We fit end-of-line equipment into customers' packing halls, and many still stack lidded cartons by hand. We want a gantry palletizing cell, with its carton infeed and guarding, that we can place at each site with little change.

1. Load: full cartons, 540 × 410 × 235 mm, 25 kg. The lid is loose; its skirt is 52 mm deep and stands 3 mm proud.
2. Stack: six to a layer, at least five layers, on a 1,100 × 1,300 mm pallet 160 mm high. Each carton within 5 mm of its place. A hand truck brings and takes the pallet at one open side.
3. Rate: four cartons a minute, bottom layer included.
4. Infeed: cartons arrive lengthwise, 890 mm above the floor.
5. Room: 3.8 × 3.2 m of floor, infeed included, under a 4.8 m ceiling. Another 2.1 m before the open side and round its ends can be kept clear.
6. Mass: 1,100 kg at most without pallet and cartons, since some halls are on upper floors.
7. Supplies: 380 V three-phase, 5 kW; air at 5 to 6 bar. Our control cabinet stands apart and must plug in.
8. Safety: ISO 13855 at the open side, ISO 13857 at the guards. Guards take a push of 250 N at any point. Loss of power or air must not drop a carton.
9. Duty: two shifts, 250 days a year, ten years, in dry halls with cardboard dust. Wear parts are changed on site.
10. Volume and cost: 30 cells a year, at a works cost of 32,000 euros or less without our cabinet.
11. The maker is a special-machine builder with its own fabrication, machining and assembly, the usual subcontractors for castings, forgings, mouldings, extrusions, gears, sheet work and coatings, and catalogue suppliers of automation parts.

The designer's answer:

## What the carton and the pallet dictate

Three cartons across 1,300 mm leave (1,300 − 3 × 410) / 2 = 35 mm between rows. Any tool that reaches down a carton's side must fit there. Lengthwise I leave 10 mm between cartons.

I call the infeed direction X, the direction away from the open side Y, and up Z. Pick and stack then need 659 mm in X, 1,665 in Y and 1,460 below the carrying height. The strokes are 960, 1,800 and 1,525.

## Layout

| Choice | Taken | Weighed against it | Why that loses |
|---|---|---|---|
| Grip | clamp on the long sides | suction on top | it lifts the loose lid and leaves the box |
| Bridge | spans Y, travels in X | spans X, travels in Y | the long move would carry about 300 kg instead of 204 |
| Lift | one-piece mast | telescopic mast | a second set of guides, to save height that the ceiling already gives |
| X drive | one belt at the back | a belt each side with a cross shaft | a second pulley set and a shaft over 2 m long; the cost aim rules them out |
| Frame | welded steel tube | the same section in aluminium | three times the sway |

The posts are 120 × 120 × 2.5 tube. With feet and beams taken as rigid and the posts sharing it evenly, the peak X force sways the frame by 1,770 / (4 × 12 × 210,000 × 2.7×10⁶ / 2,250³) = 0.7 mm.

## One belt, and a bridge that must stay square

The bridge is a 20 mm aluminium deck on a 120 × 80 × 5 tube. Under 204 kg at mid-span it sags 2,000 × 2,260³ / (48 × 69,000 × 5.9×10⁶) = 1.2 mm, without counting the rails.

The belt pulls at one end only. With the carriage at the front, peak acceleration of 4.6 m/s² gives 4.6 × (145 × 1.2 + 204 × 2.2) = 2.9 kN m of racking. Blocks 330 mm apart on two rails take it as 4.3 kN each. Four M10 screws hold a block by about 15 kN of friction. Each block also lies against one flank of a milled groove.

All three axes use size 45 rails and the same block, twelve in all. The load alone would allow smaller ones, which would save mass.

## Force on each axis

These are estimated moving masses, with the rotors' inertia included, at 2 m/s².

| Axis | Needed | Rated / peak | Drive |
|---|---|---|---|
| X | 387 × 2 = 774 N | 945 / 1,770 N | 1 kW servo, 16:1, toothed belt |
| Y | 234 × 2 = 468 N | 590 / 1,335 N | 750 W servo, 16:1, toothed belt |
| Z | 1,310 + 201 × 2 = 1,712 N | 1,770 / 4,200 N | 1.5 kW servo, 25:1, rack and pinion |

- **X pulley.** It has its own shaft and bearings. Two strands at 1,600 N put 3,200 × 156 / 90 = 5.5 kN on the upper bearing.
- **Y pulley.** It sits on the reducer's shaft, with 2,400 N of belt tension at rest and about 3,600 at peak force, against a rating of 4,500 N.
- **Z brake.** It holds 10 × 25 / 0.064 = 3.9 kN against 1.3 kN hanging.
- **End stops.** At full speed and force, X brings 387 / 2 + 1,770 × 0.04 = 264 J to a 300 J shock absorber.

The mast needs its stroke plus the length over its blocks: 1,525 + 404 = 1,929 mm. It is 1,980 long.

## Gripping below the lid

Rubber pads with a flat of 460 × 100 mm press under the skirt. Their long edges are bevelled so that neither hooks the lid. A 63 mm cylinder pulls with about 1,400 N at 5 bar, or 30 kPa on the card. In an emergency stop going down, the carton loads the pads with 25 × (9.8 + 14.4) = 605 N. Two faces at an assumed friction of 0.5 hold 1,400 N.

One jaw is fixed and sets the carton's place. It stands 21.5 mm outside the lid, so 13.5 of the 35 mm gap remains. Rows are laid from front to back, and the moving jaw opens into free room.

The jaw slides on two 25 mm rods, 65 mm above the carton. Their lever to the pads is 173 mm: 242 N m, or 79 MPa in each rod.

## The open side

A light curtain at the opening is too close to stop the axes in time. Two floor scanners therefore stop them earlier, and the curtain backs them up. With a stopping time of 0.38 s and fields 188 mm up, the distance is 1,600 × 0.38 + (1,200 − 0.4 × 188) + 100 = 1,833 mm. From the foremost moving point to the fields' edge it is 1,863.

The fence's side panels are free at the front. A 250 N push at the top of an end post, raised to 2.7 m, would put 675 N m into a 6 mm shoe, which would fold. A stay to the frame at mid height takes most of that moment off the shoe. The back panel's left shoe points outward, since its own rail would cover the anchor holes.

The bars leave slots of 36 mm, behind which ISO 13857 asks for 850 mm, and a held carton can come within 25 mm of the fence. Clear 2 mm sheet therefore closes the slots, except beside the infeed. It lies on the bars' outer side, so that a push lands on the bars, and is bonded to them and, at its ends, to the posts. The gaps left round it are 8 mm at most. They need 20 mm and have 60.

## Made at 30 a year

No piece earns a mould, and only the pads' rubber profile needs a die, a simple one. Nearly everything starts as stock section, plate or sheet, which also serves the cost aim.

| Family | Material | Process and what it asks |
|---|---|---|
| Frame | S235 | sawn tube, welded; rail seats milled afterwards |
| Bridge, carriage, mast | 6061-T6, some brackets S235 | sawn and milled plate; seats on weldments milled after welding |
| Shaft, axles | C45 | turned |
| Rack, pinion | C45 | toothed and hardened |
| Gripper frame and jaws | 6061-T6 | milled, sawn or laser-cut; two dowels, in a hole and a slot |
| Jaw pads | natural rubber | cut from extruded profile |
| Fence | 6063-T6, 6061-T6 | sawn, drilled, welded in three panels |
| Fence panes | clear polycarbonate | sawn from 2 mm sheet, bonded on with elastic adhesive after all welding |
| Conveyor stand | S235 | sawn tube, welded |
| Conveyor covers | DC01 | laser-cut and folded |

Rails, servos, reducers, belts, cylinder, rollers, chains and safety devices are bought. Bearings are sealed against the dust.

## Cables, assembly and service

Leads end at a box with two keyed sockets on the back right post, where your cabinet plugs in. The X and Y chains bend at 80 mm, ten times the thickest cable.

The frame is anchored first. The back rail goes against its shoulder, and the bridge then gauges the front rail. Carriage, mast and gripper follow, then the fence's sides, the conveyor and the fence's back. To change the Z drive, the mast is lowered onto its buffer, where the pinion is free to come off. A worn pad comes off with its jaw, by three screws, and the belts open at their clamps.

## Check against the brief

| Need | Verdict |
|---|---|
| Six a layer, five layers | met; a carried carton's underside is at 1,620 mm, a five-layer stack's top at 1,335 |
| Within 5 mm | to be tested |
| Four a minute | met by calculation: 2 × (1.3 + 2.0 + 2.2) s of moves + 1 s for the jaw, about 12 s of the 15 allowed, to the farthest bottom place and back; motor heating to be tested |
| Infeed at 890 mm | met: roller axes at 860 + radius 30 = 890 mm |
| Floor and ceiling | met: 3.38 × 2.82 m, 4.27 m high with the mast up |
| Clear floor | met: the fields reach 1.85 m |
| 1,100 kg | planned at 815 kg with 80 for the cabinet; summed piece by piece it comes nearer 973 without the cabinet, and the guards still to be added bring about 8.5 m² × 2.4 kg of 2 mm polycarbonate + 12 kg of frame = 32 kg more, so 973 + 32 + 80 = 1,085 kg in all; to be weighed, and if it goes over, smaller rails and blocks must bring it down |
| 380 V, 5 kW | met by calculation: 3.6 kW at the shafts / 0.8 + 0.1 for the 24 V supply = 4.6 kW; air at 5 bar is enough if the friction is as assumed, since the pads then hold 1,400 N against 605 |
| ISO 13855 | met by calculation; stopping time to be measured, and if it exceeds 0.38 s the fields must grow, for which the clear floor leaves room up to 2.1 m |
| ISO 13857 | **missed**: a hand put over the fence's top, 2.3 m up, can meet the bridge; where the conveyor passes the fence, the slots beside it are open, an arm can reach in above its bed and a person can crawl in below it; under the fence's side panels 55 mm are open, which asks for 850 mm, and a carton being set down can be 340 mm away. Before I release the cell for building, clear sheet in a frame on top, set outward at the back to clear the carriage's cables, must take the fence to 2.7 m, and the infeed must get a tunnel outside the fence and a bolted panel below the bed, which close those slots too. Strips of sheet under the side panels' low rails, notched for the leads, must leave 20 mm at most above the floor, which asks for 120 mm. Still to be worked out are the frame's hold on the fence, the tunnel's length, and the panel's way round the conveyor's ties and up to its rollers. The model has none of the four yet |
| 250 N on the guards | bars met at 178 MPa, against a yield of 240; sheet met by calculation, at about 250 × (76 / 4 − 50 / 8) / (126 × 2² / 6) = 38 MPa, where polycarbonate yields at about 60, under a hand 50 mm wide, where it spans 76 mm from the last bar to a post; whole panels to be tested at their new height |
| No dropped carton | brake and pilot check valve hold it; to be tested |
| Ten years | the X shaft's upper bearing is estimated at 49 million turns, about 12 years if every carton took the longest X move; the lives of guides, belts, reducers and rack are still to be worked out, and the rest to be tested |
| 32,000 euros | not costed, so still open: a priced parts list must come before release; served by the single X belt, stock sections and no moulds |

Two more weak spots remain. The tool can reach the front right post within the hard stops, and only the controller bars that corner. Setting down the front row also takes the carriage within 5 mm of the Y overtravel switch. Both stay open: before release, a hard stop or a safety-rated limit in the drives must bar the corner, and the switch's flag must move outward, with the stopping distance worked out again.

design.py (build123d, millimetres) builds the pieces and their assembly, and ends with product, the parts list, where each made piece names the folder of its shop programs. Its other words: bodies: what moves as one, the first standing still; joins: how the copies of a body hold; joints: a tree, each at 0 in the pose drawn; stops: copies that meet at the end of a range; couples: gears, screws, belts and cables; followers: pushed along until they touch; cables: drawn only; order: each copy with the way it comes from, and how far; show: about six seconds of the product at work; stands: false if it is held, hung or bolted down; mounted: what a wall, door or bench holds; slings: cloth or cord fast to two bodies; yearly: how many are made in a year; spec: the ratings, loads, sizes and flows of such a product; drives: what moves each axis; tools: tool points with their payload. Part 1 of 5:

FILE: design.py
"""Gantry carton palletizer: a three-axis portal with a clamp gripper, its infeed conveyor and its fence."""
import math
from typing import NamedTuple

from build123d import *


X, Y, Z = Vector(1, 0, 0), Vector(0, 1, 0), Vector(0, 0, 1)
BOTH, ENDS = (-1, 1), ("low", "high")

# ---- Frame
POST_X, POST_Y, FRAME_H = 790, 1130, 2250
TUBE, TUBE_R = 120, 7
TUBE_WALL, VENT = 2.5, 4.5
FOOT, FOOT_T, CAP_T, LOW_BEAM_Z = 230, 15, 3, 210
ANCHOR_PITCH, ANCHOR_HOLE = 180, 18  # for M16 floor anchors; shims under the plates level the rails
POST_L, CROSS_L, SIDE_L = FRAME_H - FOOT_T - CAP_T, 2 * POST_X - TUBE, 2 * POST_Y - TUBE
BACK = POST_Y + TUBE / 2
SEAT_W, SEAT_T, SEAT_SPAN = 60, 15, (-845, CROSS_L / 2)

# ---- Linear guides of all three axes: size 45 to ISO 12090-1
RAIL_W, RAIL_H, RAIL_PITCH, RAIL_SINK = 45, 38, 105, 17
RAIL_FLANK = [(RAIL_W / 2, 0), (RAIL_W / 2, 12), (17, 17), (17, 22), (RAIL_W / 2, 27.5), (RAIL_W / 2, 34), (18.5, RAIL_H)]
GUIDE_H, BLOCK_W, BLOCK_L, BLOCK_CAP, BLOCK_LIFT, BLOCK_HOLES = 70, 86, 107, 16, 9.5, 60
RETURN_D, RETURN_AT = 10, (33, 28)  # the balls' return tubes
PLATE, BLOCK_SINK = 20, 11  # the aluminium plates that blocks and rails are screwed to
# Every seat of a rail or block on a weldment is milled after welding, with a datum shoulder or as a groove
DATUM_H, RAIL_GROOVE, GROOVE_PLAY = 5, 3, 0.3  # a rail or block is pushed against one flank of its groove, and the play lies at the other
BLOCK_SEAT, BLOCK_SEAT_T, BLOCK_GROOVE = 110, 12, 4

# ---- Belts of X and Y: HTD 8M, 30 wide, on 40 teeth; each strand is tensioned to 1600 N on X and 1200 N on Y
BELT_W, BELT_T, BELT_PITCH, PULLEY_TEETH = 30, 2, 8, 40
PULLEY_D, PULLEY_W, FLANGE_D, FLANGE_T, PULLEY_HUB = 100, 40, 112, 3, 8  # 100.5 over the teeth, 101.9 at the cords
PULLEY_HUB_D, TAPER_BUSH_D = 70, 57  # taper bush 1610
CLAMP_L, CLAMP_W, CLAMP_T, CLAMP_HOLES = 112, 60, 12, (72, 46)
BEARING_BORE, BEARING_D, BEARING_W, CLIP_GROOVE, SHOULDER_D, AXLE_COLLAR = 25, 52, 15, 55, 46, 31  # idlers: 6205 and DIN 472 52 x 2
MAIN_BORE, MAIN_D, MAIN_W, MAIN_GROOVE, MAIN_SHOULDER, SHAFT_COLLAR = 30, 62, 16, 65, 55, 37  # X pulley shaft: 6206 and DIN 472 62 x 2
AXLE_NECK, AXLE_PILOT, PILOT_H, WASHER_T, SLOT_PLAY = 20, 32, 2, 3, 12
AXLE_FOOT, AXLE_FOOT_H, AXLE_KEEPER_T = 56, 12, 8  # the axle screw, tightened to 49 N m, holds the foot down against the belt's pull
WASHER_D, PULLEY_WASHER_D, AXLE_CAP_D, AXLE_CAP_H, AXLE_CAP_NECK, PINION_WASHER_T = 32, 46, 58, 34, 6, 6
IDLER_SEAT = BEARING_D - 0.015  # M7, for outer rings that turn; shoulder and circlip hold them
LEAD_IN = 0.5


class Gearing(NamedTuple):
    """A planetary reducer and the flange of the servo that fits it."""
    side: float
    length: float
    spigot: float
    circle: float
    m: int
    shaft: float
    collar: float
    reach: float
    key: float
    end_m: int
    servo_side: float
    servo_d: float
    servo_spigot: float
    servo_circle: float
    brake: float


SMALL = Gearing(90, 95, 80, 100, 6, 22, 14, 60, 6, 8, 80, 90, 70, 90, 30)
LARGE = Gearing(115, 140, 110, 130, 8, 32, 22, 63, 10, 12, 100, 100, 95, 115, 40)
X_STATOR_L, Y_STATOR_L, Z_STATOR_L, ROTOR_D = 125, 95, 110, 50
SERVO_FLANGE, SERVO_SHAFT, SERVO_REACH, ENCODER_L = 10, 19, 35, 28
SOCKET_R, PLUG_L = 62, 26
KEY_RISE = {6: 2.5, 8: 3, 10: 3}  # over the shaft, by the key's width: DIN 6885
PULLEY_MID = SMALL.collar + PULLEY_HUB + PULLEY_W / 2
# X and Y end on shock absorbers of 300 J. At full speed, and still pushed with the peak force, X brings 260 J and Y 225 J.
ABSORBER_D, ABSORBER_L, ABSORBER_STROKE, ABSORBER_ROD, ABSORBER_CAP = 25, 105, 40, 8, (22, 12)  # M25 x 1.5
BUFFER_D, BUFFER_H = 40, 40  # Z ends on these: they take its 90 J within 20 of squeeze
SWITCH_D, SWITCH_PITCH, SWITCH_L, SWITCH_GAP = 12, 36, 62, 2
FLAG_W, FLAG_T, FLAG_HOLES, Y_FLAG_H = 16, 8, 30, 40
X_FLAG_L, Y_FLAG_L, Z_FLAG_L = 145, 75, 56  # each keeps its overtravel switch tripped up to the stop
HUB_L, HUB_W, HUB_H, HUB_HOLES, HUB_PORTS, PORT_H = 90, 30, 20, 78, (-27, -9, 9, 27), 8

# ---- X axis
X_RANGE = (-710, 250)  # absorbers pushed home: bridge and carton are still 25 inside the fence; stacking takes -565 to 94
X_TRIPS = (-575, 115)  # the overtravel switches; the drive stops within 115 from there
X_RAIL_FROM, X_RAIL_L, X_RAIL_Z = -1015, 1755, FRAME_H + SEAT_T
X_BLOCK_XS = (-205, 125)
X_BELT_Y, X_BELT_Z, X_DRIVE_X, X_IDLER_X = 1264, 2290, 735, -745
SHELF_Z, SHELF_T, SHELF_W = 2228, 12, 145
DRIVE_SHELF, IDLER_SHELF = (650, 820), (-900, -680)
GUSSET_T, GUSSET = 10, [(0, 0), (0, -56), (60, -56), (130, -10), (130, 0)]
SLIDE_SPAN, SLIDE_W, SLIDE_T, SLIDE_SLOTS = (-115, 30), 90, 15, [(-85, -28), (-85, 28)]
LUG_GAP, LUG_W, LUG_H = 20, 70, 45
HOUSING_L, HOUSING_D, HOUSING_WAIST, HOUSING_FLANGE, HOUSING_CIRCLE = 215, 130, 85, 14, 110
HOUSING_SPIGOT, HOUSING_NOSE, HOUSING_ROOM, DRIVER_HOLE, CLAMP_WINDOW = 78, 10, 70, 13, 24
BEARING_ZS, COUPLING_D, COUPLING_L, COUPLING_HUB, COUPLING_SCREWS = (-102, -12), 65, 90, 35, (-184, -128)  # below the shelf
COUPLING_SLIT, COUPLING_SEAT, COUPLING_TURN = 2, (8, 21), -32  # its clamp screws point at the housing's windows
SPACER_D, SPACER_L = MAIN_D - 0.2, BEARING_ZS[1] - BEARING_ZS[0] - MAIN_W
SHAFT_D, SHAFT_FOOT, SHAFT_FILLET, KEY, KEY_ZS = 25, -153, 0.8, (36, 8, 7), (-131, 57)
X_PULLEY_Z = X_BELT_Z - SHELF_Z - PULLEY_MID
ARM_X, ARM_W, ARM_T, ARM_STEP_Z = 215, 170, 12, 2225
ARM_ROOT, STRIKER = [(-120, 2335), (10, 2318)], (20, 20, 30)  # its root passes over the idler
ARM_Y = X_BELT_Y - PULLEY_D / 2 - BELT_T - ARM_T
X_SWITCH_X, X_SWITCH_Z, X_ABSORBER_AT = 222, 2208, (1216, 2201)

# ---- Bridge and Y axis
Y_RANGE = (-240, 1560)  # absorbers pushed home; stacking takes -175 to 1490
Y_TRIPS = (-180, 1500)
DECK_X, DECK_W = -50, 340
DECK_Z = X_RAIL_Z + GUIDE_H + BLOCK_SEAT_T - BLOCK_GROOVE
DECK_TOP = DECK_Z + PLATE
Y_RAIL_Z = DECK_TOP - RAIL_GROOVE
DECK_HEAD_SPAN = (-280, 195)
GIRDER_X, GIRDER_W, GIRDER_H, GIRDER_WALL, GIRDER_R, GIRDER_L = -15, 120, 80, 5, 7, 2150
Y_RAIL_FROM, Y_RAIL_L, Y_RAIL_GAUGE = -1090, 2420, 210
Y_GROOVE_GAUGE = Y_RAIL_GAUGE + GROOVE_PLAY
Y_BELT_X, Y_BELT_Z, Y_IDLER_Y, Y_DRIVE_Y = -80, 2453, -1140, 1058
ANGLE_W, ANGLE_H, ANGLE_T, ANGLE_L, ANGLE_SLOT_X, ANGLE_SLOT_PITCH = 125, 125, 12, 90, -16, 44
JACK_L, JACK_W, JACK_H, JACK_GAP, JACK_Z, JACK_SCREW_L = 44, 20, 20, 7, 8, 35
Y_ABSORBER_X, Y_ABSORBER_Z, HOLDER, HOLDER_BACK, Y_STRIKER = -28, 2389, (56, 40, 48), 70, (30, 50, 56)
MOUNT_T, MOUNT_W, MOUNT_H, CHEEK_T = 12, 112, 130, 6
MOUNT_X = Y_BELT_X + PULLEY_MID
INNER_FOOT, OUTER_FOOT = (MOUNT_X - MOUNT_T, 28), (82, 118)
CHEEK = [(0, 0), (64, 0), (64, 32), (122, 32), (122, 0), (153, 0), (153, 33), (18, MOUNT_H), (0, MOUNT_H)]  # it straddles the near rail

# ---- Carriage and Z axis
Z_RANGE = (-1510, 15)  # a carton in its normal grip stands on the pallet at -1460, and on one of 144 at -1476
Z_TRIPS = (-1480, 2)  # the drive stops within 30 going down and 15 going up
Y_BLOCK_YS, CARRIAGE_Y = (-775, -633), -704
CARRIAGE_Z = Y_RAIL_Z + GUIDE_H
CARRIAGE_TOP = CARRIAGE_Z + PLATE
CARRIAGE_FROM, CARRIAGE_SPAN = -200, (-835, -582)
UPRIGHT_X, UPRIGHT_SPAN, UPRIGHT_ZS = 225, (-842, -410), (2425, 2870)
UPRIGHT_FACE = UPRIGHT_X + PLATE
APRON_SPAN, APRON_Z = (-810, -555), 2160  # the upright goes on down behind the mast, with a rib behind each lower block
APRON_RIB_W, APRON_RIB_TIP = 95, 35
RIB_W, BACK_RIB_Y, BACK_RIB_H = 120, -628, 245
DOWEL_D, DOWEL_SEAT, DOWEL_L, DOWEL_YS = 10, 9.97, 30, (-767, -673)
DOWEL_SLOT_L, DOWEL_SLOT_W = 12, DOWEL_D + 0.04  # of each pair, one dowel locates in a round hole and the other clocks in a slot along their line
Y_SWITCH_X, Z_SWITCH_Z, PRESSER_T = 0, 2350, 10
MAST_Y, MAST_Z, MAST_L, Z_BLOCK_ZS = -720, 2120, 1980, (2490, 2225)
MAST_W, MAST_D, MAST_WALL, MAST_R = 60, 80, 4, 8
MAST_BACK = UPRIGHT_FACE + GUIDE_H
MAST_X = MAST_BACK + PLATE + MAST_W / 2
MAST_PLATE_SPAN, Z_RAIL_GAUGE = (-80, 112), 94
MODULE, PINION_TEETH, BACKLASH, PINION_HUB, PINION_Z = 2, 64, 0.16, 55, 2570  # the mesh is set in the play of the block screws
PINION_R = MODULE * PINION_TEETH / 2
RACK, RACK_L, RACK_Z, RACK_BAR_W = 25, 1855, 2270, 20
RACK_Y = MAST_Y + MAST_PLATE_SPAN[1] - RACK_BAR_W
RACK_X = MAST_BACK - 2 * RACK
PINION_Y = RACK_Y + RACK - MODULE + PINION_R
PINION_L = RACK_X + RACK - UPRIGHT_X - LARGE.collar
STOP_REACH, MAST_LUG_H = 40, 60  # two lugs reach past the mast plate to the buffers
OUTRIGGER_Y, OUTRIGGER_W, OUTRIGGER_Z, OUTRIGGER_H = -560, 40, 2750, 30
KNEE_L, KNEE_W, KNEE_H, KNEE_Y, KNEE_Z = 100, 40, 80, -600, 2320  # the mast rests on it with its lug below the pinion, which can then come off
GROMMET_D, GROMMET_LIP, CAP_HOLE_AT = 36, 3, (2, 9)
CABLE_HOLE_AT, HOSE_HOLE, HOSE_HOLE_Z, FOOT_HOLE_Y = (-545, 2690), 22, 2200, 18

# ---- Screw patterns and places of small parts: a pair is count and pitch
X_TRAY_HOLES, Y_TRAY_HOLES, X_TRAY_HOLE_Z, Y_TRAY_HOLE_Z = (5, 270), (5, 335), 2152, 2352
ARM_HOLES, UPRIGHT_HOLES, DUCT_HOLES, END_STOP_HOLES, RACK_HOLES = (6, 56), (3, 96), (3, 420), (3, 200), (15, 124)
ARM_HOLES_X, ARM_HOLES_Z, RACK_HOLES_Z = 35, 2351, 3188
JACK_HOLES, OUTRIGGER_HOLES, KNEE_HOLES, KEEPER_HOLES, EYE_HOLES, TOOL_DOWELS = (2, 26), (2, 20), (2, 50), (2, 56), (2, 24), (2, 60)
FOOT_HOLES, TOE_HOLES, VALVE_HOLES, SIDE_HOLES, STRIKER_HOLES, HOLDER_HOLES = (2, 56), (2, 30, -18), (2, 64), (4, 105, -30), (2, 26), ((2, 40), (2, 22))
RIB_HOLE_XS, RIB_HOLE_ZS, CARRIER_HOLE_YS, EYE_HOLE_Z = (45, 95), (2505, 2670, 2825), (15, 60), 15
APRON_HOLE_XS, APRON_HOLE_ZS = (45, 80), (2185, 2290, 2395)
BRIDGE_HUB_Y, CARRIAGE_HUB_X, GRIPPER_HUB_Y = 1160, 115, -43
M8_SINK, LUG_T, EYE_GRIP, VALVE_GRIP, GLAND = 9, 4, 26, 30, 6
EARTH_T, EARTH_L, EARTH_D, EARTH_Z, EARTH_Y = 1, 22, 6, 220, 1256  # ring lugs of the earth leads

# ---- Cable chains: width, link height, bend radius, link pitch, and where the end brackets are screwed
NARROW = (70, 30, 80, 45, (-20, 20))
SLIM = (46, 24, 80, 40, (-12, 12))
WIDE = (150, 40, 105, 55, (38, 62))
CHAIN_END, CHAIN_FLOOR, CHAIN_SCREW, CHAIN_BAND, CHAIN_BAR = 40, 6, 22, 3, 2
X_CHAIN_AT, X_CHAIN_RUNS = (-293, 1250, 2077), (195, 425)  # the loop's centre; fixed and moving run
Y_CHAIN_AT, Y_CHAIN_RUNS = (-254, -350, 2400), (840, 180)
Z_CHAIN_AT, Z_CHAIN_RUNS = (470, -595, MAST_Z + MAST_L + 30), (1290, 140)
NARROW_OUT, SLIM_OUT, WIDE_OUT = (size[2] + size[1] / 2 for size in (NARROW, SLIM, WIDE))
TRAY_T, X_TRAY_SPAN, Y_TRAY_SPAN = 2, (-760, 480), (-500, 900)
X_TRAY = [(1, 183), (1, -1), (102, -1), (102, 29)]  # middle lines of the folded sheets
Y_TRAY = [(1, 52), (1, -1), (62, -1)]
X_CARRIER_T, X_CARRIER = 6, [(-135, 0), (15, 0), (15, 8), (-75, 8), (-75, 73), (-135, 73)]
Y_CARRIER_T, Y_CARRIER = 8, [(-20, -75), (20, -75), (20, 412), (-122, 412), (-122, 368), (-20, 330)]
TONGUE_T, TONGUE_ZS = 6, (2740, 2885)
HANGER_T, HANGER_Z, HANGER_H = 4, MAST_Z + MAST_L - 105, 80
HANGER = [(-18, 2), (Z_CHAIN_AT[0] + WIDE_OUT - MAST_X + 2, 2), (Z_CHAIN_AT[0] + WIDE_OUT - MAST_X + 2, 160)]

# ---- Cartons and pallet
CARTON_L, CARTON_W, CARTON_H, LID_T, LID_H, LID_CUT = 540, 410, 235, 3, 52, 20
PALLET_AT, PALLET_L, PALLET_W, PALLET_H = (75, -485), 1100, 1300, 160
STACK_PITCH, LAYERS, HELD_Z, INFEED_XS = (550, 445), 5, 1620, (583, 1583)
GUIDE_ANGLE, GUIDE_ANGLE_T, GUIDE_ANGLE_L, GUIDE_GAP = 60, 5, 600, 1  # the pallet is pushed into the corner of two guides
FLARE_L, FLARE_ANGLE, PALLET_EYE_Z = 250, 15, 34

# ---- Gripper; lengths along Y count from the carton's middle, and those of spine and valve from the mast's
TOOL, TOOL_HOLES, SPINE_T, SPINE_END, GRIP_Y = 170, 120, 20, 170, MAST_Y - 40
SPINE_TOP = MAST_Z - PLATE
SPINE_Z = SPINE_TOP - SPINE_T
PAD_T, PAD_H, JAW_T, JAW_H, COMB_T = 6, 120, 4, 245, 15
PAD_L, JAW_L = 460, 480
PAD_SQUEEZE, JAW_LIFT = 0.5, 60  # the jaws end above the conveyor's side guides
PAD_BEVEL, STEP_BACK = (10, 5), 5  # the open tool backs off so far before it rises, and the fixed pad clears the lid
PAD_Y = CARTON_W / 2 - LID_T - PAD_SQUEEZE
COMB_Y = PAD_Y + PAD_T + JAW_T
FINGER_W, FINGER_PITCH, FINGER_SPAN, COMB_BAR = 30, 180, (JAW_LIFT + 6, 225), 55
FINGER_TIP, FINGER_BEVEL = 3, 20  # the ribs' ends are wedges that slide past the next carton
JAW_RANGE = (-20, 40)  # from the carton's side; at 1400 N the jaws spring 2 apart, which leaves 18 for a narrow or soft carton
JAW_SOCKET = (160, 56, 30)  # takes the rods' ends and the jaw's moment
# The rods lie close over the carton: 250 N m, 80 MPa, and 610 N on each of four self-aligning bushings
ROD_Z, ROD_D, ROD_L, ROD_GAUGE, BUSH_D, BUSH_L = HELD_Z + CARTON_H + 65, 25, 360, 120, 40, 58  # ISO 10285 series 3
CROSS_H, CROSS_T, CROSS_YS, JAW_BLOCK_T, CROSS_HOLES = 90, 40, (-75, 128), 30, 60
SIDE_T, SIDE_SPAN, SIDE_WINDOW = 10, (1 - COMB_Y, CROSS_YS[1] + CROSS_T / 2), (260, 90)  # two side plates close the clamp's force loop
CYLINDER, CYLINDER_L, CYLINDER_BORE, CYLINDER_ROD, CYLINDER_HOLES = 77, 110, 63, 16, 56.5  # ISO 21287
VALVE_AT, VALVE = (-12, 130), (76, 28, 45)
AIR_UNIT, AIR_UNIT_Z, AIR_UNIT_HOLES = (130, 50, 50), 400, [(-40, -36), (40, -36)]  # on the supply post

# ---- Fence
FENCE_XS, FENCE_YS, FENCE_H = (-1070, 960), (-1250, 1460), 2315
PROFILE, PROFILE_WALL, PROFILE_R = 50, 2, 4
MID_RAIL_Z, LOW_RAIL_Z, FENCE_BOLT_ZS = 1255, 80, (300, 1100, 2000)
BAR_D, BAR_WALL, BAR_PITCH, BAR_HOLE, SIDE_BARS, BACK_BARS = 20, 1.6, 56, 20.3, 44, 33
SHOE_L, SHOE_T = 160, 6
STAY_W, STAY_T, STAY_Y = 30, 6, -1096
KEEPER_W, KEEPER_T = 80, 10  # keepers under the conveyor hold the tops of the short bars
# Clear sheet on the bars' outer side; the gaps round it are 8 at most, and the lower panes end under the stays. The adhesive that bonds its ends to the posts is not drawn
PANE_T, PANE_PLAY, PANE_OUT, LEDGE_SLIT = 2, 1, 20, 43
PANE_ZS = ((LOW_RAIL_Z + PROFILE / 2 + PANE_PLAY, MID_RAIL_Z - PROFILE / 2 - 8), (MID_RAIL_Z + PROFILE / 2 + PANE_PLAY, FENCE_H - PROFILE - PANE_PLAY))
INFEED_GAP = (230, 1218)  # the right panel's lower panes end on the last whole bars before and behind the conveyor
SIDE_PANEL, BACK_PANEL = FENCE_YS[1] - PROFILE - FENCE_YS[0], FENCE_XS[1] - FENCE_XS[0]
BAR_FOOT, BAR_TOP = LOW_RAIL_Z - PROFILE / 2 + PROFILE_WALL, FENCE_H - PROFILE_WALL - 0.5
UPPER_BAR_FOOT, HANGING_BAR_FOOT, STUB_TOP = MID_RAIL_Z - PROFILE / 2 + PROFILE_WALL, 945, 716
CURTAIN, CURTAIN_ZS = 45, (40, 2310)
# Two safety scanners watch the floor before the open side and round its ends, so that the axes stand before anyone is at the curtain
LASER, LASER_R, LASER_H, LASER_HEAD_DS, LASER_HEAD_H, LASER_HOLES, LASER_LUG_W = 80, 12, 50, (70, 78), 45, (2, 108), 30
LASER_PINS, LASER_PIN_D, LASER_PIN_H, LASER_PIN_HOLE = (2, 50), 6.8, 4, 7  # they aim it on its ledge
LEDGE_SPAN, LEDGE_W, LEDGE_T, LEDGE_Z, LASER_REACH = (15, 175), 50, SHOE_T, 115, 110  # from the middle of an end post, along its diagonal
STOP_BUTTON_Y, STOP_BOX, STOP_BOX_H = -816, 70, 50
BOX, BOX_Z, DUCT, DUCT_ZS = (96, 60, 280), 320, (96, 28), (620, 1560)  # connector box and cable duct

# ---- Conveyor
BED_Y, BED_SPAN, BED_W, BED_Z, COVER_Z = 730, (200, 2200), 840, 720, 935
ROLLER_D, ROLLER_PITCH, ROLLERS, ROLLER_Z = 60, 112, 18, 860
INFEED_Z = ROLLER_Z + ROLLER_D / 2
SHORT_ROLLER, SHORT_ROLLER_L, DRIVEN_ROLLER = 5, 652, 3  # one roller ends before the frame's post
HEAD_D, HEAD_L, LANES, LOOP_W, LOOP_T = 43, 50, (8, 23, 39), 10, 2.5  # poly-V heads and belts
LEG, LEG_WALL, LEG_R, LEG_XS, LEG_GAUGE, LEG_Z, TIE_Z = 80, 2, 6, (395, 1185, 1975), 680, 80, 520
INNER_TIE_Y = 940  # it passes inside the frame's post
BEARER_T, BEARER_L, END_PLUG_T, PAD_FOOT_D = 8, 912, 16, 100
LEG_L, TIE_L = BED_Z - BEARER_T - LEG_Z, LEG_XS[1] - LEG_XS[0] - LEG
CHANNEL_T, COVER_T, FLANGE_HOLE, COVER_HOLE, SEAM = 3, 1.5, 22, 60, 2
CHANNEL = [(36, 212), (1.5, 212), (1.5, 1.5), (36, 1.5)]  # outward from the web's inner face, and up
LANE_W = 420  # the covers' lips end 5 over the rollers and hold the carton to 8 either way, right up to the stop; the open jaws take 16
COVER = [*[((LANE_W - BED_W + COVER_T) / 2, z) for z in (175, 214.25)], (39.25, 214.25), (39.25, 0)]
GUARD, GUARD_SPAN = [(0.75, 75), (0.75, 104.25), (130, 104.25)], (FENCE_XS[1], 2190)  # under the rollers' belts
COVER_SEAMS, POST_GAP = (968, 1418), (725, 855)
NOTCH_Y = POST_Y - TUBE / 2 - 5  # the far cover and channel go round the post
END_STOP_T, END_STOP_W, END_STOP = 4, 480, [(30, 2), (-205, 2), (-205, 305)]
EYE, EYE_GAUGE, EYE_Z = (30, 40, 70), 360, 990
GEARMOTOR_Y, GEARMOTOR_Z, GEARMOTOR_CIRCLE, GEARMOTOR_PLATE, MOTOR_PULLEY_D = 380, 690, 75, (96, 185, 8), 80
STAND_X, STAND_Z, STAND_ROD, STAND_OFFSET, STAND_REACH, STAND_TAIL, SCANNER_Y = 1330, 1310, 16, 22, 135, 50, 895
STAND_LS, CROSS_CLAMP, SCANNER = (660, 225, 335), (30, 30, 62), (52, 52, 80)


# ======== Layout: where each copy and each screw stands ========
PITCH = {4: 0.7, 5: 0.8, 6: 1, 8: 1.25, 10: 1.5, 12: 1.75, 16: 2}
TAP_DRILL = {4: 3.3, 5: 4.2, 6: 5, 8: 6.8, 10: 8.5, 12: 10.2, 16: 14}
CLEARANCE = {4: 4.5, 5: 5.5, 6: 6.6, 8: 9, 10: 11, 12: 13.5, 16: 17.5}  # ISO 273, medium
COUNTERBORE = {6: 11, 8: 15, 10: 18, 12: 20, 16: 25}
STANDARD = {"Cap": "ISO4762", "Button": "ISO7380", "Countersunk": "ISO10642", "Set": "ISO4026"}
PLAIN_WASHER_T, TAP_PLAY = 1.6, 3
FINE_PITCH = {SWITCH_D: 1, ABSORBER_D: 1.5}
LOCK_NUT = {SWITCH_D: (17, 4), ABSORBER_D: (32, 8)}  # across flats, and height
RIVET_NUT = {4: (6.1, 10), 6: (9.1, 14)}  # hole, and length once set


class Copies(NamedTuple):
    """Copies of one piece that ride on one body and go in together."""
    piece: str
    body: str
    places: list
    names: list


class Screw(NamedTuple):
    """grip: from under the head to where the thread starts; sunk: the depth of its counterbore."""
    head: str
    m: int
    length: int
    grip: float
    sunk: float


SETS, SCREWS = {}, {}


def frame_at(point, z=Z, x=None):
    return Plane(point, x_dir=x, z_dir=z).location


def places(piece):
    return [place for copies in SETS.values() if copies.piece == piece for place in copies.places]


def lay(label, body, *where, piece=None):
    """Sets copies of a piece (named like the set, unless given) on a body."""
    piece = piece or label
    first = len(places(piece)) + 1
    SETS[label] = Copies(piece, body, list(where), [f"{piece}-{first + k}" for k in range(len(where))])


def screw(label, body, m, length, grip, way, seats, head="Cap", sunk=0):
    """Sets screws whose heads bear at the seats and whose shanks point along way."""
    SCREWS[label] = Screw(head, m, length, grip, sunk)
    lay(label, body, *[frame_at(seat, -way) for seat in seats], piece=f"{head} screw M{m}x{length}")


def rivet_nuts(*labels):
    """Gives these screws their thread in a thin wall."""
    for label in labels:
        s, screws = SCREWS[label], SETS[label]
        lay(label.replace("screw", "nut"), screws.body, *[at * Pos(0, 0, -s.grip) for at in screws.places], piece=f"Rivet nut M{s.m}")


def spot(place, *point):
    return (place * Pos(*point)).position


def heading(place, way):
    return spot(place, way) - place.position


def ring(circle, start=45):
    return [(circle / 2 * math.cos(math.radians(start + 90 * k)), circle / 2 * math.sin(math.radians(start + 90 * k))) for k in range(4)]


def row(count, pitch, middle=0):
    return [middle + pitch * (k - (count - 1) / 2) for k in range(count)]


def rail_holes(length):
    return row((length - 60) // RAIL_PITCH + 1, RAIL_PITCH, length / 2)


def lay_rails(axis, body, rails, length, seated, screw_l=40):
    """Two rails, and their screws as far as they lie on a seat."""
    lay(f"{axis} rail", body, *rails)
    screw(f"{axis} rail screws", body, 12, screw_l, RAIL_H - RAIL_SINK, heading(rails[0], -Z),
          [spot(rail, along, 0, RAIL_H - RAIL_SINK) for rail in rails for along in rail_holes(length) if seated[0] < along < seated[1]])


def lay_blocks(axis, body, stations, grip=PLATE - BLOCK_SINK, sunk=BLOCK_SINK):
    """Four blocks with their end caps and screws. stations: where they stand along the axis."""
    rails = SETS[f"{axis} rail"].places
    blocks = [rail * Pos(at - getattr(rail.position, axis), 0, 0) for at in stations for rail in rails]
    lay(f"{axis} guides", body, *blocks, piece="Guide block")
    lay(f"{axis} guide caps", body, *blocks, piece="Guide block caps")
    screw(f"{axis} guide screws", body, 10, grip + 16, grip, heading(rails[0], -Z),
          [spot(block, x, y, GUIDE_H + grip) for block in blocks for x in row(2, BLOCK_HOLES) for y in row(2, BLOCK_HOLES)], sunk=sunk)


def lay_drive(axis, body, at, size, wall, stator_l):
    """A reducer on a wall, its output along the place's z, with servo, brake, encoder and plugs behind it."""
    out, servo = heading(at, Z), at * Pos(0, 0, -size.length)
    lay(f"{axis} reducer case", body, at, piece=f"Reducer {size.side} case")
    lay(f"{axis} reducer output", f"{axis} output", at, piece=f"Reducer {size.side} output")
    lay(f"{axis} reducer sun", f"{axis} rotor", at, piece=f"Reducer {size.side} sun")
    screw(f"{axis} reducer screws", body, size.m, 25 if size is SMALL else 35, wall, -out, [spot(at, x, y, wall) for x, y in ring(size.circle)])
    lay(f"{axis} servo stator", body, servo)
    lay(f"{axis} servo rotor", f"{axis} rotor", servo)
    lay(f"{axis} servo brake", body, servo * Pos(0, 0, -stator_l))
    lay(f"{axis} servo encoder", body, servo * Pos(0, 0, -stator_l - size.brake))
    screw(f"{axis} servo screws", body, size.m, 20 if size is SMALL else 25, SERVO_FLANGE, out, [spot(servo, x, y, -SERVO_FLANGE) for x, y in ring(size.servo_circle)])
    lay(f"{axis} plugs", body, *[servo * frame_at((SOCKET_R, 0, z), X) for z in (ENCODER_L / 2 - stator_l, -stator_l - size.brake - ENCODER_L / 2)], piece="Servo plug")


def lay_shaft_end(name, body, at, washer, m, t=WASHER_T, length=20):
    lay(f"{name} washer", body, at, piece=washer)
    screw(f"{name} screw", body, m, length, t, heading(at, -Z), [spot(at, 0, 0, t)])


def lay_idler(axis, body, at, keeper):
    """An idler on two bearings and a stub axle that stands on the place."""
    rings = [at * Pos(0, 0, AXLE_NECK + k * BEARING_W) for k in (0, 1)]
    top = AXLE_NECK + 2 * BEARING_W
    lay(f"{axis} axle", body, at, piece="Idler axle")
    lay(f"{axis} idler inner rings", body, *rings, piece="Bearing inner ring")
    lay(f"{axis} idler outer rings", f"{axis} idler", *rings, piece="Bearing outer ring")
    lay(f"{axis} idler", f"{axis} idler", rings[1], piece="Idler pulley")
    lay(f"{axis} idler circlip", f"{axis} idler", at * Pos(0, 0, top), piece="Circlip")
    lay(f"{axis} axle keeper", body, at * Pos(0, 0, top), piece=keeper)
    screw(f"{axis} axle screw", body, 10, 70, top + AXLE_KEEPER_T + PILOT_H, heading(at, -Z), [spot(at, 0, 0, top + AXLE_KEEPER_T)])


def lay_hub(name, body, at):
    lay(name, body, at, piece="Sensor hub")
    screw(f"{name} screws", body, 4, 30, HUB_H, heading(at, -Z), [spot(at, x, 0, HUB_H) for x in row(2, HUB_HOLES)])


def lay_switches(axis, body, wall, *where):
    """Three switches, each locked by a nut on the wall's far side, so far behind its face."""
    lay(f"{axis} switches", body, *where, piece="Proximity switch")
    lay(f"{axis} switch nuts", body, *[at * Pos(0, 0, wall) for at in where], piece="Switch nut")


def lay_flags(label, body, piece, height, m, length, *where):
    lay(label, body, *where, piece=piece)
    screw(f"{label} screws", body, m, length, height, heading(where[0], -Z), [spot(at, x, 0, height) for at in where for x in row(2, FLAG_HOLES)], "Countersunk")


def flag_middles(switch, trips, length):
    """At the low end the first switch is home and the second overtravel; at the high end the third is overtravel."""
    return switch + trips[0] - length / 2, switch + SWITCH_PITCH + trips[1] + length / 2


def lay_absorbers(axis, body, striker, length, way, travel):
    """One at each end, with its cap pushed home by a striker of that middle and length at the end of the travel."""
    noses = [frame_at(Vector(striker) + way * (end + i * (length / 2 + ABSORBER_CAP[1])), -i * way, Z) for i, end in zip(BOTH, travel)]
    lay(f"{axis} absorbers", body, *noses, piece="Absorber body")
    for end, nose in zip(ENDS, noses):
        lay(f"{axis} {end} absorber", f"{axis} {end} absorber", nose, piece="Absorber rod")
    return noses


def lay_chain(axis, bodies, at, size, runs, grips):
    lay(f"{axis} cable chain", bodies[0], at)
    for end, body, side, run, grip in zip(("fixed", "moving"), bodies, BOTH, runs, grips):
        bracket = at * frame_at((run, 0, side * (size[2] + size[1] / 2)), -side * Z, X)
        lay(f"{axis} chain {end} end", body, bracket, piece=f"{axis} chain end")
        screw(f"{axis} chain {end} screws", body, 6, grip + CHAIN_FLOOR, grip, heading(bracket, Z), [spot(bracket, -CHAIN_SCREW, y, -grip) for y in size[4]])


# ---- Frame
CORNERS = [(i * POST_X, j * POST_Y) for j in BOTH for i in BOTH]
lay("Foot plate", "frame", *[Pos(x, y, 0) for x, y in CORNERS])
lay("Post", "frame", *[Pos(x, y, FOOT_T) for x, y in CORNERS[:3]])
lay("Supply post", "frame", Pos(*CORNERS[3], FOOT_T))
lay("Post cap", "frame", *[Pos(x, y, FRAME_H - CAP_T) for x, y in CORNERS])
lay("Front beam", "frame", frame_at((-CROSS_L / 2, -POST_Y, FRAME_H - TUBE / 2), X, Z))
lay("Back beam", "frame", frame_at((-CROSS_L / 2, POST_Y, FRAME_H - TUBE / 2), X, Z))
lay("Side beam", "frame", *[frame_at((i * POST_X, -SIDE_L / 2, z), Y, Z) for z in (LOW_BEAM_Z, FRAME_H - TUBE / 2) for i in BOTH])
lay("Rail seat", "frame", Pos(sum(SEAT_SPAN) / 2, -POST_Y, FRAME_H))
lay("Datum seat", "frame", Pos(sum(SEAT_SPAN) / 2, POST_Y, FRAME_H))
lay("Drive shelf", "frame", Pos(DRIVE_SHELF[0], BACK, SHELF_Z))
lay("Idler shelf", "frame", Pos(IDLER_SHELF[0], BACK, SHELF_Z))
lay("Shelf gusset", "frame", *[frame_at((x, BACK, SHELF_Z), X, Y) for x in (DRIVE_SHELF[0], DRIVE_SHELF[1] - GUSSET_T, IDLER_SHELF[1] - GUSSET_T, -POST_X - GUSSET_T)])

# ---- X axis
lay_rails("X", "frame", [Pos(X_RAIL_FROM, j * POST_Y, X_RAIL_Z) for j in BOTH], X_RAIL_L, (SEAT_SPAN[0] - X_RAIL_FROM, X_RAIL_L), 35)
lay_blocks("X", "bridge", X_BLOCK_XS, Y_RAIL_Z - BLOCK_SINK - X_RAIL_Z - GUIDE_H, BLOCK_SINK + RAIL_GROOVE)
SHELF_TOP = SHELF_Z + SHELF_T
X_DRIVE = frame_at((X_DRIVE_X, X_BELT_Y, SHELF_Z), Z, -X)
lay("Drive housing", "frame", X_DRIVE)
screw("Housing screws", "frame", 8, 25, SHELF_T, -Z, [spot(X_DRIVE, x, y, SHELF_T) for x, y in ring(HOUSING_CIRCLE, 0)])
lay("Drive shaft", "X output", X_DRIVE)
lay("Shaft inner rings", "X output", *[X_DRIVE * Pos(0, 0, z) for z in BEARING_ZS], piece="Main inner ring")
lay("Shaft outer rings", "frame", *[X_DRIVE * Pos(0, 0, z) for z in BEARING_ZS], piece="Main outer ring")
lay("Bearing spacer", "frame", X_DRIVE * Pos(0, 0, BEARING_ZS[0] + MAIN_W))
lay("Housing circlip", "frame", X_DRIVE * Pos(0, 0, BEARING_ZS[1] + MAIN_W))
lay("Shaft key", "X output", *[X_DRIVE * frame_at((SHAFT_D / 2 + KEY_RISE[KEY[1]] - KEY[2], 0, z), X, Z) for z in KEY_ZS])
lay("Coupling", "X output", X_DRIVE * Pos(0, 0, SMALL.collar - HOUSING_L))
HUB_CLAMP = X_DRIVE * Rot(0, 0, COUPLING_TURN)
screw("Coupling screws", "X output", 8, 25, COUPLING_SEAT[0] + COUPLING_SLIT / 2, heading(HUB_CLAMP, -X), [spot(HUB_CLAMP, *COUPLING_SEAT, z) for z in COUPLING_SCREWS], sunk=25)
lay_drive("X", "frame", X_DRIVE * Pos(0, 0, -HOUSING_L), SMALL, HOUSING_FLANGE, X_STATOR_L)
lay("X pulley", "X output", X_DRIVE * Pos(0, 0, X_PULLEY_Z + PULLEY_MID), piece="Shaft pulley")
lay_shaft_end("X pulley", "X output", SETS["X pulley"].places[0] * Pos(0, 0, PULLEY_W / 2), "Pulley washer", SMALL.end_m)
X_SLIDE = Pos(X_IDLER_X, X_BELT_Y, SHELF_TOP)
lay("Idler slide", "frame", X_SLIDE)
lay("Slide washers", "frame", *[X_SLIDE * Pos(x, y, SLIDE_T) for x, y in SLIDE_SLOTS], piece="Washer M8")
screw("Slide screws", "frame", 8, 30, SLIDE_T + PLAIN_WASHER_T, -Z, [spot(X_SLIDE, x, y, SLIDE_T + PLAIN_WASHER_T) for x, y in SLIDE_SLOTS])
lay("Pull lug", "frame", X_SLIDE * frame_at((SLIDE_SPAN[0] - LUG_GAP - SHELF_T, 0, 0), X, Y))
screw("Pull screw", "frame", 8, 45, SHELF_T + LUG_GAP, X, [spot(X_SLIDE, SLIDE_SPAN[0] - LUG_GAP - SHELF_T, 0, SLIDE_T / 2)])
lay_idler("X", "frame", X_SLIDE * Pos(0, 0, SLIDE_T), "Axle cap")
lay("X belt", "frame", Pos((X_DRIVE_X + X_IDLER_X) / 2, X_BELT_Y, X_BELT_Z))
lay_absorbers("X", "frame", (ARM_X, *X_ABSORBER_AT), ARM_W, X, X_RANGE)
lay("X absorber nuts", "frame", *[frame_at((x, *X_ABSORBER_AT), way, Z) for x, way in ((IDLER_SHELF[1], X), (DRIVE_SHELF[0], -X))], piece="Absorber nut")
lay_flags("X flags", "frame", "Long switch flag", FLAG_T, 4, 20, *[frame_at((x, BACK, X_SWITCH_Z), Y, X) for x in flag_middles(X_SWITCH_X, X_TRIPS, X_FLAG_L)])
X_CHAIN = Pos(X_CHAIN_AT)
lay("X tray", "frame", frame_at((X_TRAY_SPAN[0], BACK, X_CHAIN_AT[2] - NARROW_OUT), X, Y))
screw("X tray screws", "frame", 4, 12, TRAY_T, -Y, [(x, BACK + TRAY_T, X_TRAY_HOLE_Z) for x in row(*X_TRAY_HOLES, sum(X_TRAY_SPAN) / 2)], "Button")
rivet_nuts("X flags screws", "X tray screws")
lay_chain("X", ("frame", "bridge"), X_CHAIN, NARROW, X_CHAIN_RUNS, (TRAY_T, X_CARRIER_T))

# ---- Bridge and Y axis
lay("Bridge tube", "bridge", frame_at((GIRDER_X, -GIRDER_L / 2, DECK_Z - GIRDER_H / 2), Y, X))
lay("Bridge cap", "bridge", *[frame_at((GIRDER_X, j * GIRDER_L / 2, DECK_Z - GIRDER_H / 2), j * Y, X) for j in BOTH])
lay("Bridge deck", "bridge", Pos(DECK_X, 0, DECK_Z))
lay("Block seat", "bridge", *[at * frame_at((0, 0, DECK_Z - X_RAIL_Z), -Z, X) for at in SETS["X guides"].places])
lay("Drive arm", "bridge", frame_at((ARM_X, ARM_Y + ARM_T, X_BELT_Z), -Y, X))
screw("Arm screws", "bridge", 8, 30, ARM_T, -Y, [(x, ARM_Y + ARM_T, ARM_HOLES_Z) for x in row(*ARM_HOLES, ARM_HOLES_X)])
lay("Arm striker", "bridge", *[Pos(x, ARM_Y + ARM_T + STRIKER[1] / 2, X_ABSORBER_AT[1]) for x in row(2, ARM_W - STRIKER[0], ARM_X)])
lay("X chain carrier", "bridge", Pos(ARM_X, ARM_Y + ARM_T, X_CHAIN_AT[2] + NARROW_OUT))
X_CLAMP = frame_at((ARM_X, X_BELT_Y - PULLEY_D / 2, X_BELT_Z), Y, X)
CLAMP_PATTERN = [(x, y) for x in row(2, CLAMP_HOLES[0]) for y in row(2, CLAMP_HOLES[1])]
lay("X belt clamp", "bridge", X_CLAMP, piece="Belt clamp")
screw("X clamp screws", "bridge", 6, 25, CLAMP_T + BELT_T, -Y, [spot(X_CLAMP, x, y, CLAMP_T) for x, y in CLAMP_PATTERN])
X_SWITCH_Y = BACK + FLAG_T + SWITCH_GAP
lay_switches("X", "bridge", ARM_Y + ARM_T - X_SWITCH_Y, *[frame_at((x, X_SWITCH_Y, X_SWITCH_Z), Y) for x in row(3, SWITCH_PITCH, X_SWITCH_X)])
lay_hub("Bridge hub", "bridge", Pos(DECK_X, BRIDGE_HUB_Y, DECK_TOP))
Y_RAIL_XS = row(2, Y_RAIL_GAUGE, DECK_X)
lay_rails("Y", "bridge", [frame_at((x, Y_RAIL_FROM, Y_RAIL_Z), Z, Y) for x in Y_RAIL_XS], Y_RAIL_L, (0, GIRDER_L / 2 - Y_RAIL_FROM))
lay_blocks("Y", "carriage", Y_BLOCK_YS)
MOUNT_Z = DECK_TOP + MOUNT_T
lay("Motor mount foot", "bridge", Pos(sum(INNER_FOOT) / 2, Y_DRIVE_Y, DECK_TOP))
lay("Motor mount toe", "bridge", Pos(sum(OUTER_FOOT) / 2, Y_DRIVE_Y, DECK_TOP))
lay("Motor mount plate", "bridge", frame_at((MOUNT_X - MOUNT_T, Y_DRIVE_Y, MOUNT_Z), X, Y))
lay("Motor mount cheek", "bridge", *[frame_at((MOUNT_X, y + CHEEK_T / 2, MOUNT_Z), -Y, X) for y in row(2, MOUNT_W - CHEEK_T, Y_DRIVE_Y)])
screw("Mount screws", "bridge", 8, 30, MOUNT_T, -Z, [(x, Y_DRIVE_Y + y, MOUNT_Z) for x, holes in ((0, FOOT_HOLES), (sum(OUTER_FOOT) / 2, TOE_HOLES)) for y in row(*holes)])
Y_DRIVE = frame_at((MOUNT_X, Y_DRIVE_Y, Y_BELT_Z), -X, Y)
lay_drive("Y", "bridge", Y_DRIVE, SMALL, MOUNT_T, Y_STATOR_L)
lay("Y pulley", "Y output", Y_DRIVE * Pos(0, 0, PULLEY_MID), piece="Toothed pulley")
lay_shaft_end("Y pulley", "Y output", SETS["Y pulley"].places[0] * Pos(0, 0, PULLEY_W / 2), "Pulley washer", SMALL.end_m)
ANGLE_FACE = Y_BELT_X - BEARING_W - AXLE_NECK
ANGLE_SLOTS = [(ANGLE_SLOT_X, y, DECK_TOP + ANGLE_T) for y in row(2, ANGLE_SLOT_PITCH, Y_IDLER_Y)]
lay("Idler angle", "bridge", frame_at((ANGLE_FACE - ANGLE_T, Y_IDLER_Y + ANGLE_L / 2, DECK_TOP), -Y, X))
lay("Angle washers", "bridge", *[Pos(point) for point in ANGLE_SLOTS], piece="Washer M8")
screw("Angle screws", "bridge", 8, 30, ANGLE_T + PLAIN_WASHER_T, -Z, [Vector(point) + PLAIN_WASHER_T * Z for point in ANGLE_SLOTS])
JACK_Y = Y_IDLER_Y + ANGLE_L / 2 + JACK_GAP + JACK_W / 2
lay("Jack block", "bridge", Pos(Y_BELT_X, JACK_Y, DECK_TOP))
screw("Jack block screws", "bridge", 6, 35, JACK_H, -Z, [(x, JACK_Y, DECK_TOP + JACK_H) for x in row(*JACK_HOLES, Y_BELT_X)])
screw("Jack screw", "bridge", 8, JACK_SCREW_L, JACK_SCREW_L - JACK_GAP - JACK_W, -Y, [(Y_BELT_X, Y_IDLER_Y + ANGLE_L / 2 + JACK_SCREW_L, DECK_TOP + JACK_Z)])
lay_idler("Y", "bridge", frame_at((ANGLE_FACE, Y_IDLER_Y, Y_BELT_Z), X), "Axle washer")
lay("Y belt", "bridge", frame_at((Y_BELT_X, (Y_IDLER_Y + Y_DRIVE_Y) / 2, Y_BELT_Z), X, Y))
lay_flags("Y flags", "bridge", "Tall switch flag", Y_FLAG_H, 5, 50, *[frame_at((Y_SWITCH_X, y, DECK_TOP), Z, Y) for y in flag_middles(CARRIAGE_Y, Y_TRIPS, Y_FLAG_L)])
Y_NOSES = lay_absorbers("Y", "bridge", (Y_ABSORBER_X, CARRIAGE_Y, Y_ABSORBER_Z), Y_STRIKER[1], Y, Y_RANGE)
lay("Y absorber nuts", "bridge", *[nose * Pos(0, 0, HOLDER[1] / 2 - HOLDER_BACK) for nose in Y_NOSES], piece="Absorber nut")
lay("Absorber holder", "bridge", *[Pos(Y_ABSORBER_X, spot(nose, 0, 0, -HOLDER_BACK).Y, DECK_TOP) for nose in Y_NOSES])
screw("Holder screws", "bridge", 8, 65, HOLDER[2], -Z, [spot(at, x, y, HOLDER[2]) for at in places("Absorber holder") for x in row(*HOLDER_HOLES[0]) for y in row(*HOLDER_HOLES[1])])
Y_CHAIN = frame_at(Y_CHAIN_AT, Z, Y)

Y_SPACER_H = Y_CHAIN_AT[2] + SLIM_OUT - CARRIAGE_TOP
lay("Y tray", "bridge", frame_at((DECK_X - DECK_W / 2, Y_TRAY_SPAN[0], Y_CHAIN_AT[2] - SLIM_OUT), Y, -X))
screw("Y tray screws", "bridge", 4, 12, TRAY_T, X, [(DECK_X - DECK_W / 2 - TRAY_T, y, Y_TRAY_HOLE_Z) for y in row(*Y_TRAY_HOLES, sum(Y_TRAY_SPAN) / 2)], "Button")
lay_chain("Y", ("bridge", "carriage"), Y_CHAIN, SLIM, Y_CHAIN_RUNS, (TRAY_T, Y_CARRIER_T))

# ---- Carriage
lay("Carriage plate", "carriage", Pos(CARRIAGE_FROM, CARRIAGE_SPAN[0], CARRIAGE_Z))
lay("Upright", "carriage", frame_at((UPRIGHT_X, UPRIGHT_SPAN[0], APRON_Z), X, Y))
lay("Long grommet", "carriage", frame_at((UPRIGHT_X, *CABLE_HOLE_AT), X))
RIB_YS = (CARRIAGE_SPAN[0] + PLATE / 2, BACK_RIB_Y + PLATE / 2)
lay("Front rib", "carriage", frame_at((UPRIGHT_X, CARRIAGE_SPAN[0], CARRIAGE_TOP), Y, -X))
lay("Back rib", "carriage", frame_at((UPRIGHT_X, BACK_RIB_Y, CARRIAGE_TOP), Y, -X))
UPRIGHT_PATTERN = [*[(y, CARRIAGE_Z + PLATE / 2) for y in row(*UPRIGHT_HOLES, CARRIAGE_Y)], *[(y, z) for y in RIB_YS for z in RIB_HOLE_ZS[:2]], (RIB_YS[0], RIB_HOLE_ZS[2])]
screw("Upright screws", "carriage", 8, 30, PLATE - M8_SINK, -X, [(UPRIGHT_FACE - M8_SINK, y, z) for y, z in UPRIGHT_PATTERN], sunk=M8_SINK)
screw("Rib screws", "carriage", 8, 35, PLATE, Z, [(UPRIGHT_X - x, y, CARRIAGE_Z) for y in RIB_YS for x in RIB_HOLE_XS])
Z_RAIL_YS = row(2, Z_RAIL_GAUGE, MAST_Y)
lay("Apron rib", "carriage", *[frame_at((UPRIGHT_X, y - PLATE / 2, CARRIAGE_Z), Y, -X) for y in Z_RAIL_YS])
screw("Apron screws", "carriage", 8, 30, PLATE - M8_SINK, -X, [(UPRIGHT_FACE - M8_SINK, y, z) for y in Z_RAIL_YS for z in APRON_HOLE_ZS], sunk=M8_SINK)
screw("Apron rib screws", "carriage", 8, 35, PLATE, -Z, [(UPRIGHT_X - x, y, CARRIAGE_TOP) for y in Z_RAIL_YS for x in APRON_HOLE_XS])
lay("Dowel", "carriage", *[frame_at((UPRIGHT_X + DOWEL_L / 2, y, CARRIAGE_Z + PLATE / 2), -X) for y in DOWEL_YS])
Y_CLAMP = frame_at((Y_BELT_X, CARRIAGE_Y, Y_BELT_Z - PULLEY_D / 2), Z, Y)
CLAMP_SPACER_T = CARRIAGE_Z - Y_CLAMP.position.Z - CLAMP_T
lay("Y belt clamp", "carriage", Y_CLAMP, piece="Belt clamp")
lay("Clamp spacer", "carriage", Y_CLAMP * Pos(0, 0, CLAMP_T))
lay("Clamp presser", "carriage", Y_CLAMP * Pos(0, 0, -BELT_T - PRESSER_T))
screw("Y clamp screws", "carriage", 6, 60, PLATE + CLAMP_SPACER_T + CLAMP_T + BELT_T, -Z, [spot(Y_CLAMP, x, y, CLAMP_T + CLAMP_SPACER_T + PLATE) for x, y in CLAMP_PATTERN])
lay("Carriage striker", "carriage", Pos(Y_ABSORBER_X, CARRIAGE_Y, CARRIAGE_Z))
screw("Striker screws", "carriage", 10, 40, PLATE, -Z, [(Y_ABSORBER_X, y, CARRIAGE_TOP) for y in row(*STRIKER_HOLES, CARRIAGE_Y)])
Y_SWITCH_Z = DECK_TOP + Y_FLAG_H + SWITCH_GAP
lay_switches("Y", "carriage", CARRIAGE_TOP - Y_SWITCH_Z, *[Pos(Y_SWITCH_X, y, Y_SWITCH_Z) for y in row(3, SWITCH_PITCH, CARRIAGE_Y)])
lay("Y chain carrier", "carriage", Pos(Y_RAIL_XS[0], CARRIAGE_SPAN[1], CARRIAGE_TOP + Y_SPACER_H))
screw("Y carrier screws", "carriage", 6, 60, Y_CARRIER_T + Y_SPACER_H, -Z, [spot(SETS["Y chain carrier"].places[0], 0, -y, Y_CARRIER_T) for y in CARRIER_HOLE_YS])
lay("Chain spacer", "carriage", Pos(Y_RAIL_XS[0], CARRIAGE_SPAN[1] - sum(CARRIER_HOLE_YS) / 2, CARRIAGE_TOP))
lay_hub("Carriage hub", "carriage", frame_at((CARRIAGE_HUB_X, MAST_Y, CARRIAGE_TOP), Z, Y))

# ---- Z axis and mast
Z_DRIVE = frame_at((UPRIGHT_X, PINION_Y, PINION_Z), X, Y)
lay_drive("Z", "carriage", Z_DRIVE, LARGE, PLATE, Z_STATOR_L)
lay("Pinion", "Z output", Z_DRIVE * Pos(0, 0, LARGE.collar))
lay_shaft_end("Pinion", "Z output", Z_DRIVE * Pos(0, 0, LARGE.collar + PINION_L), "Pinion washer", LARGE.end_m, PINION_WASHER_T, 25)
lay_rails("Z", "mast", [frame_at((MAST_BACK, y, MAST_Z), -X, Z) for y in Z_RAIL_YS], MAST_L, (0, MAST_L))
lay_blocks("Z", "carriage", Z_BLOCK_ZS)
lay("Mast tube", "mast", Pos(MAST_X, MAST_Y, MAST_Z))
lay("Mast cap", "mast", Pos(MAST_X, MAST_Y, MAST_Z + MAST_L))
lay("Grommet", "mast", SETS["Mast cap"].places[0] * Pos(CAP_HOLE_AT), frame_at((MAST_X, MAST_Y + MAST_D / 2 - MAST_WALL, HOSE_HOLE_Z), Y))
lay("Mast plate", "mast", frame_at((MAST_BACK + PLATE, MAST_Y, MAST_Z), -X, Z))
lay("Tool flange", "mast", Pos(MAST_X, MAST_Y, SPINE_TOP))
lay("Chain hanger", "mast", Pos(MAST_X, MAST_Y + MAST_D / 2, HANGER_Z))
lay("Rack bar", "mast", frame_at((MAST_BACK, RACK_Y, RACK_Z), -X, Z))
lay("Rack", "mast", frame_at((RACK_X + RACK, RACK_Y, RACK_Z), -X, Z))
RACK_LINE = RACK_Y + RACK_BAR_W / 2
screw("Rack screws", "mast", 6, 65, 2 * RACK, X, [(RACK_X, RACK_LINE, z) for z in row(*RACK_HOLES, RACK_HOLES_Z)], "Countersunk")
lay("Mast lug", "mast", *[frame_at((MAST_BACK + PLATE, MAST_Y + MAST_PLATE_SPAN[1], z), -X, Z)
                          for z in (KNEE_Z + KNEE_H + BUFFER_H - Z_RANGE[0], KNEE_Z - BUFFER_H - Z_RANGE[1] - MAST_LUG_H)])
Z_SWITCH_X = RACK_X - FLAG_T - SWITCH_GAP
lay_switches("Z", "carriage", Z_SWITCH_X - UPRIGHT_X, *[frame_at((Z_SWITCH_X, RACK_LINE, z), -X) for z in row(3, SWITCH_PITCH, Z_SWITCH_Z)])
lay_flags("Z flags", "mast", "Switch flag", FLAG_T, 4, 16, *[frame_at((RACK_X, RACK_LINE, z), -X, Z) for z in flag_middles(Z_SWITCH_Z, (-Z_TRIPS[1], -Z_TRIPS[0]), Z_FLAG_L)])
Z_CHAIN = frame_at(Z_CHAIN_AT, X, -Z)
TONGUE_X = Z_CHAIN_AT[0] - WIDE_OUT - TONGUE_T
OUTRIGGER_PATTERN = [(y, OUTRIGGER_Z + OUTRIGGER_H / 2) for y in row(*OUTRIGGER_HOLES, OUTRIGGER_Y + OUTRIGGER_W / 2)]
lay("Outrigger", "carriage", Pos(UPRIGHT_FACE, OUTRIGGER_Y, OUTRIGGER_Z))
screw("Outrigger screws", "carriage", 8, 35, PLATE, X, [(UPRIGHT_X, y, z) for y, z in OUTRIGGER_PATTERN])
lay("Chain tongue", "carriage", frame_at((TONGUE_X, Z_CHAIN_AT[1], sum(TONGUE_ZS) / 2), X, Y))
screw("Tongue screws", "carriage", 8, 20, TONGUE_T, -X, [(TONGUE_X + TONGUE_T, y, z) for y, z in OUTRIGGER_PATTERN])
lay("Buffer knee", "carriage", Pos(UPRIGHT_FACE, KNEE_Y, KNEE_Z))
screw("Knee screws", "carriage", 10, 40, PLATE, X, [(UPRIGHT_X, KNEE_Y + KNEE_W / 2, z) for z in row(*KNEE_HOLES, KNEE_Z + KNEE_H / 2)])
lay("Z buffers", "carriage", *[frame_at((MAST_BACK + PLATE / 2, KNEE_Y + KNEE_W / 2, z), way) for z, way in ((KNEE_Z + KNEE_H, Z), (KNEE_Z, -Z))], piece="Mast buffer")
lay_chain("Z", ("carriage", "mast"), Z_CHAIN, WIDE, Z_CHAIN_RUNS, (TONGUE_T, HANGER_T))

# ---- Gripper
GRIPPER = Pos(MAST_X, GRIP_Y, ROD_Z)
JAWS = {"Fixed": ("mast", frame_at((MAST_X, GRIP_Y - PAD_Y, HELD_Z), -Y, X)), "Moving": ("jaw", frame_at((MAST_X, GRIP_Y + PAD_Y, HELD_Z), Y, -X))}
lay("Gripper spine", "mast", Pos(MAST_X, MAST_Y, SPINE_Z))
screw("Spine screws", "mast", 12, 35, SPINE_T, Z, [(x, y, SPINE_Z) for x in row(2, TOOL_HOLES, MAST_X) for y in row(2, TOOL_HOLES, MAST_Y)])
lay("Flange dowels", "mast", *[Pos(MAST_X + TOOL_HOLES / 2, y, SPINE_TOP + 1 - DOWEL_L / 2) for y in row(*TOOL_DOWELS, MAST_Y)], piece="Dowel")
lay("Jaw block", "mast", GRIPPER * frame_at((0, -COMB_Y, 0), Y, -X))
lay("Guide block front", "mast", GRIPPER * frame_at((0, CROSS_YS[0] - CROSS_T / 2, 0), Y, -X), piece="Bushing block")
lay("Cylinder block", "mast", GRIPPER * frame_at((0, CROSS_YS[1] - CROSS_T / 2, 0), Y, -X))
lay("Gripper side", "mast", *[GRIPPER * frame_at((x - SIDE_T / 2, 0, 0), X, Y) for x in row(2, TOOL + SIDE_T)])
for side, i in zip(("Left", "Right"), BOTH):
    face = i * (TOOL / 2 + SIDE_T)
    screw(f"{side} block screws", "mast", 10, 30, SIDE_T, -i * X, [spot(GRIPPER, face, y, z) for y in (JAW_BLOCK_T / 2 - COMB_Y, *CROSS_YS) for z in row(2, CROSS_HOLES)])
    screw(f"{side} side screws", "mast", 8, 25, SIDE_T, -i * X, [(MAST_X + face, GRIP_Y + y, SPINE_Z + SPINE_T / 2) for y in row(*SIDE_HOLES)])
lay("Ball bushing", "mast", *[GRIPPER * frame_at((x, y - BUSH_L / 2, 0), Y) for y in CROSS_YS for x in row(2, ROD_GAUGE)])
lay("Jaw rod", "jaw", *[GRIPPER * frame_at((x, COMB_Y - ROD_L, 0), Y) for x in row(2, ROD_GAUGE)])
lay("Jaw socket", "jaw", GRIPPER * frame_at((0, COMB_Y, 0), -Y, X))
lay("Cylinder barrel", "mast", *SETS["Cylinder block"].places)
lay("Cylinder piston", "jaw", *SETS["Cylinder block"].places)
PISTON_REACH = COMB_Y - CROSS_YS[1] + CROSS_T / 2
screw("Cylinder screws", "mast", 8, 45, CROSS_T - M8_SINK, -Y,
      [spot(GRIPPER, x, CROSS_YS[1] + CROSS_T / 2 - M8_SINK, z) for x in row(2, CYLINDER_HOLES) for z in row(2, CYLINDER_HOLES)], sunk=M8_SINK)
for which, (body, at) in JAWS.items():
    lay(f"{which} pad", body, at, piece="Jaw pad")
    lay(f"{which} plate", body, at * Pos(0, 0, PAD_T), piece="Jaw plate")
    lay(f"{which} comb", body, at * Pos(0, 0, PAD_T + JAW_T), piece="Jaw comb")
    screw(f"{which} jaw screws", body, 10, 30, COMB_T, heading(at, -Z), [spot(at, x, ROD_Z - HELD_Z, PAD_T + JAW_T + COMB_T) for x in row(3, ROD_GAUGE / 2)])
VALVE_PLACE = Pos(MAST_X + VALVE_AT[0], MAST_Y + VALVE_AT[1], SPINE_TOP)
lay("Solenoid valve", "mast", VALVE_PLACE)
screw("Valve screws", "mast", 4, 40, VALVE_GRIP, -Z, [spot(VALVE_PLACE, x, 0, VALVE_GRIP) for x in row(*VALVE_HOLES)])
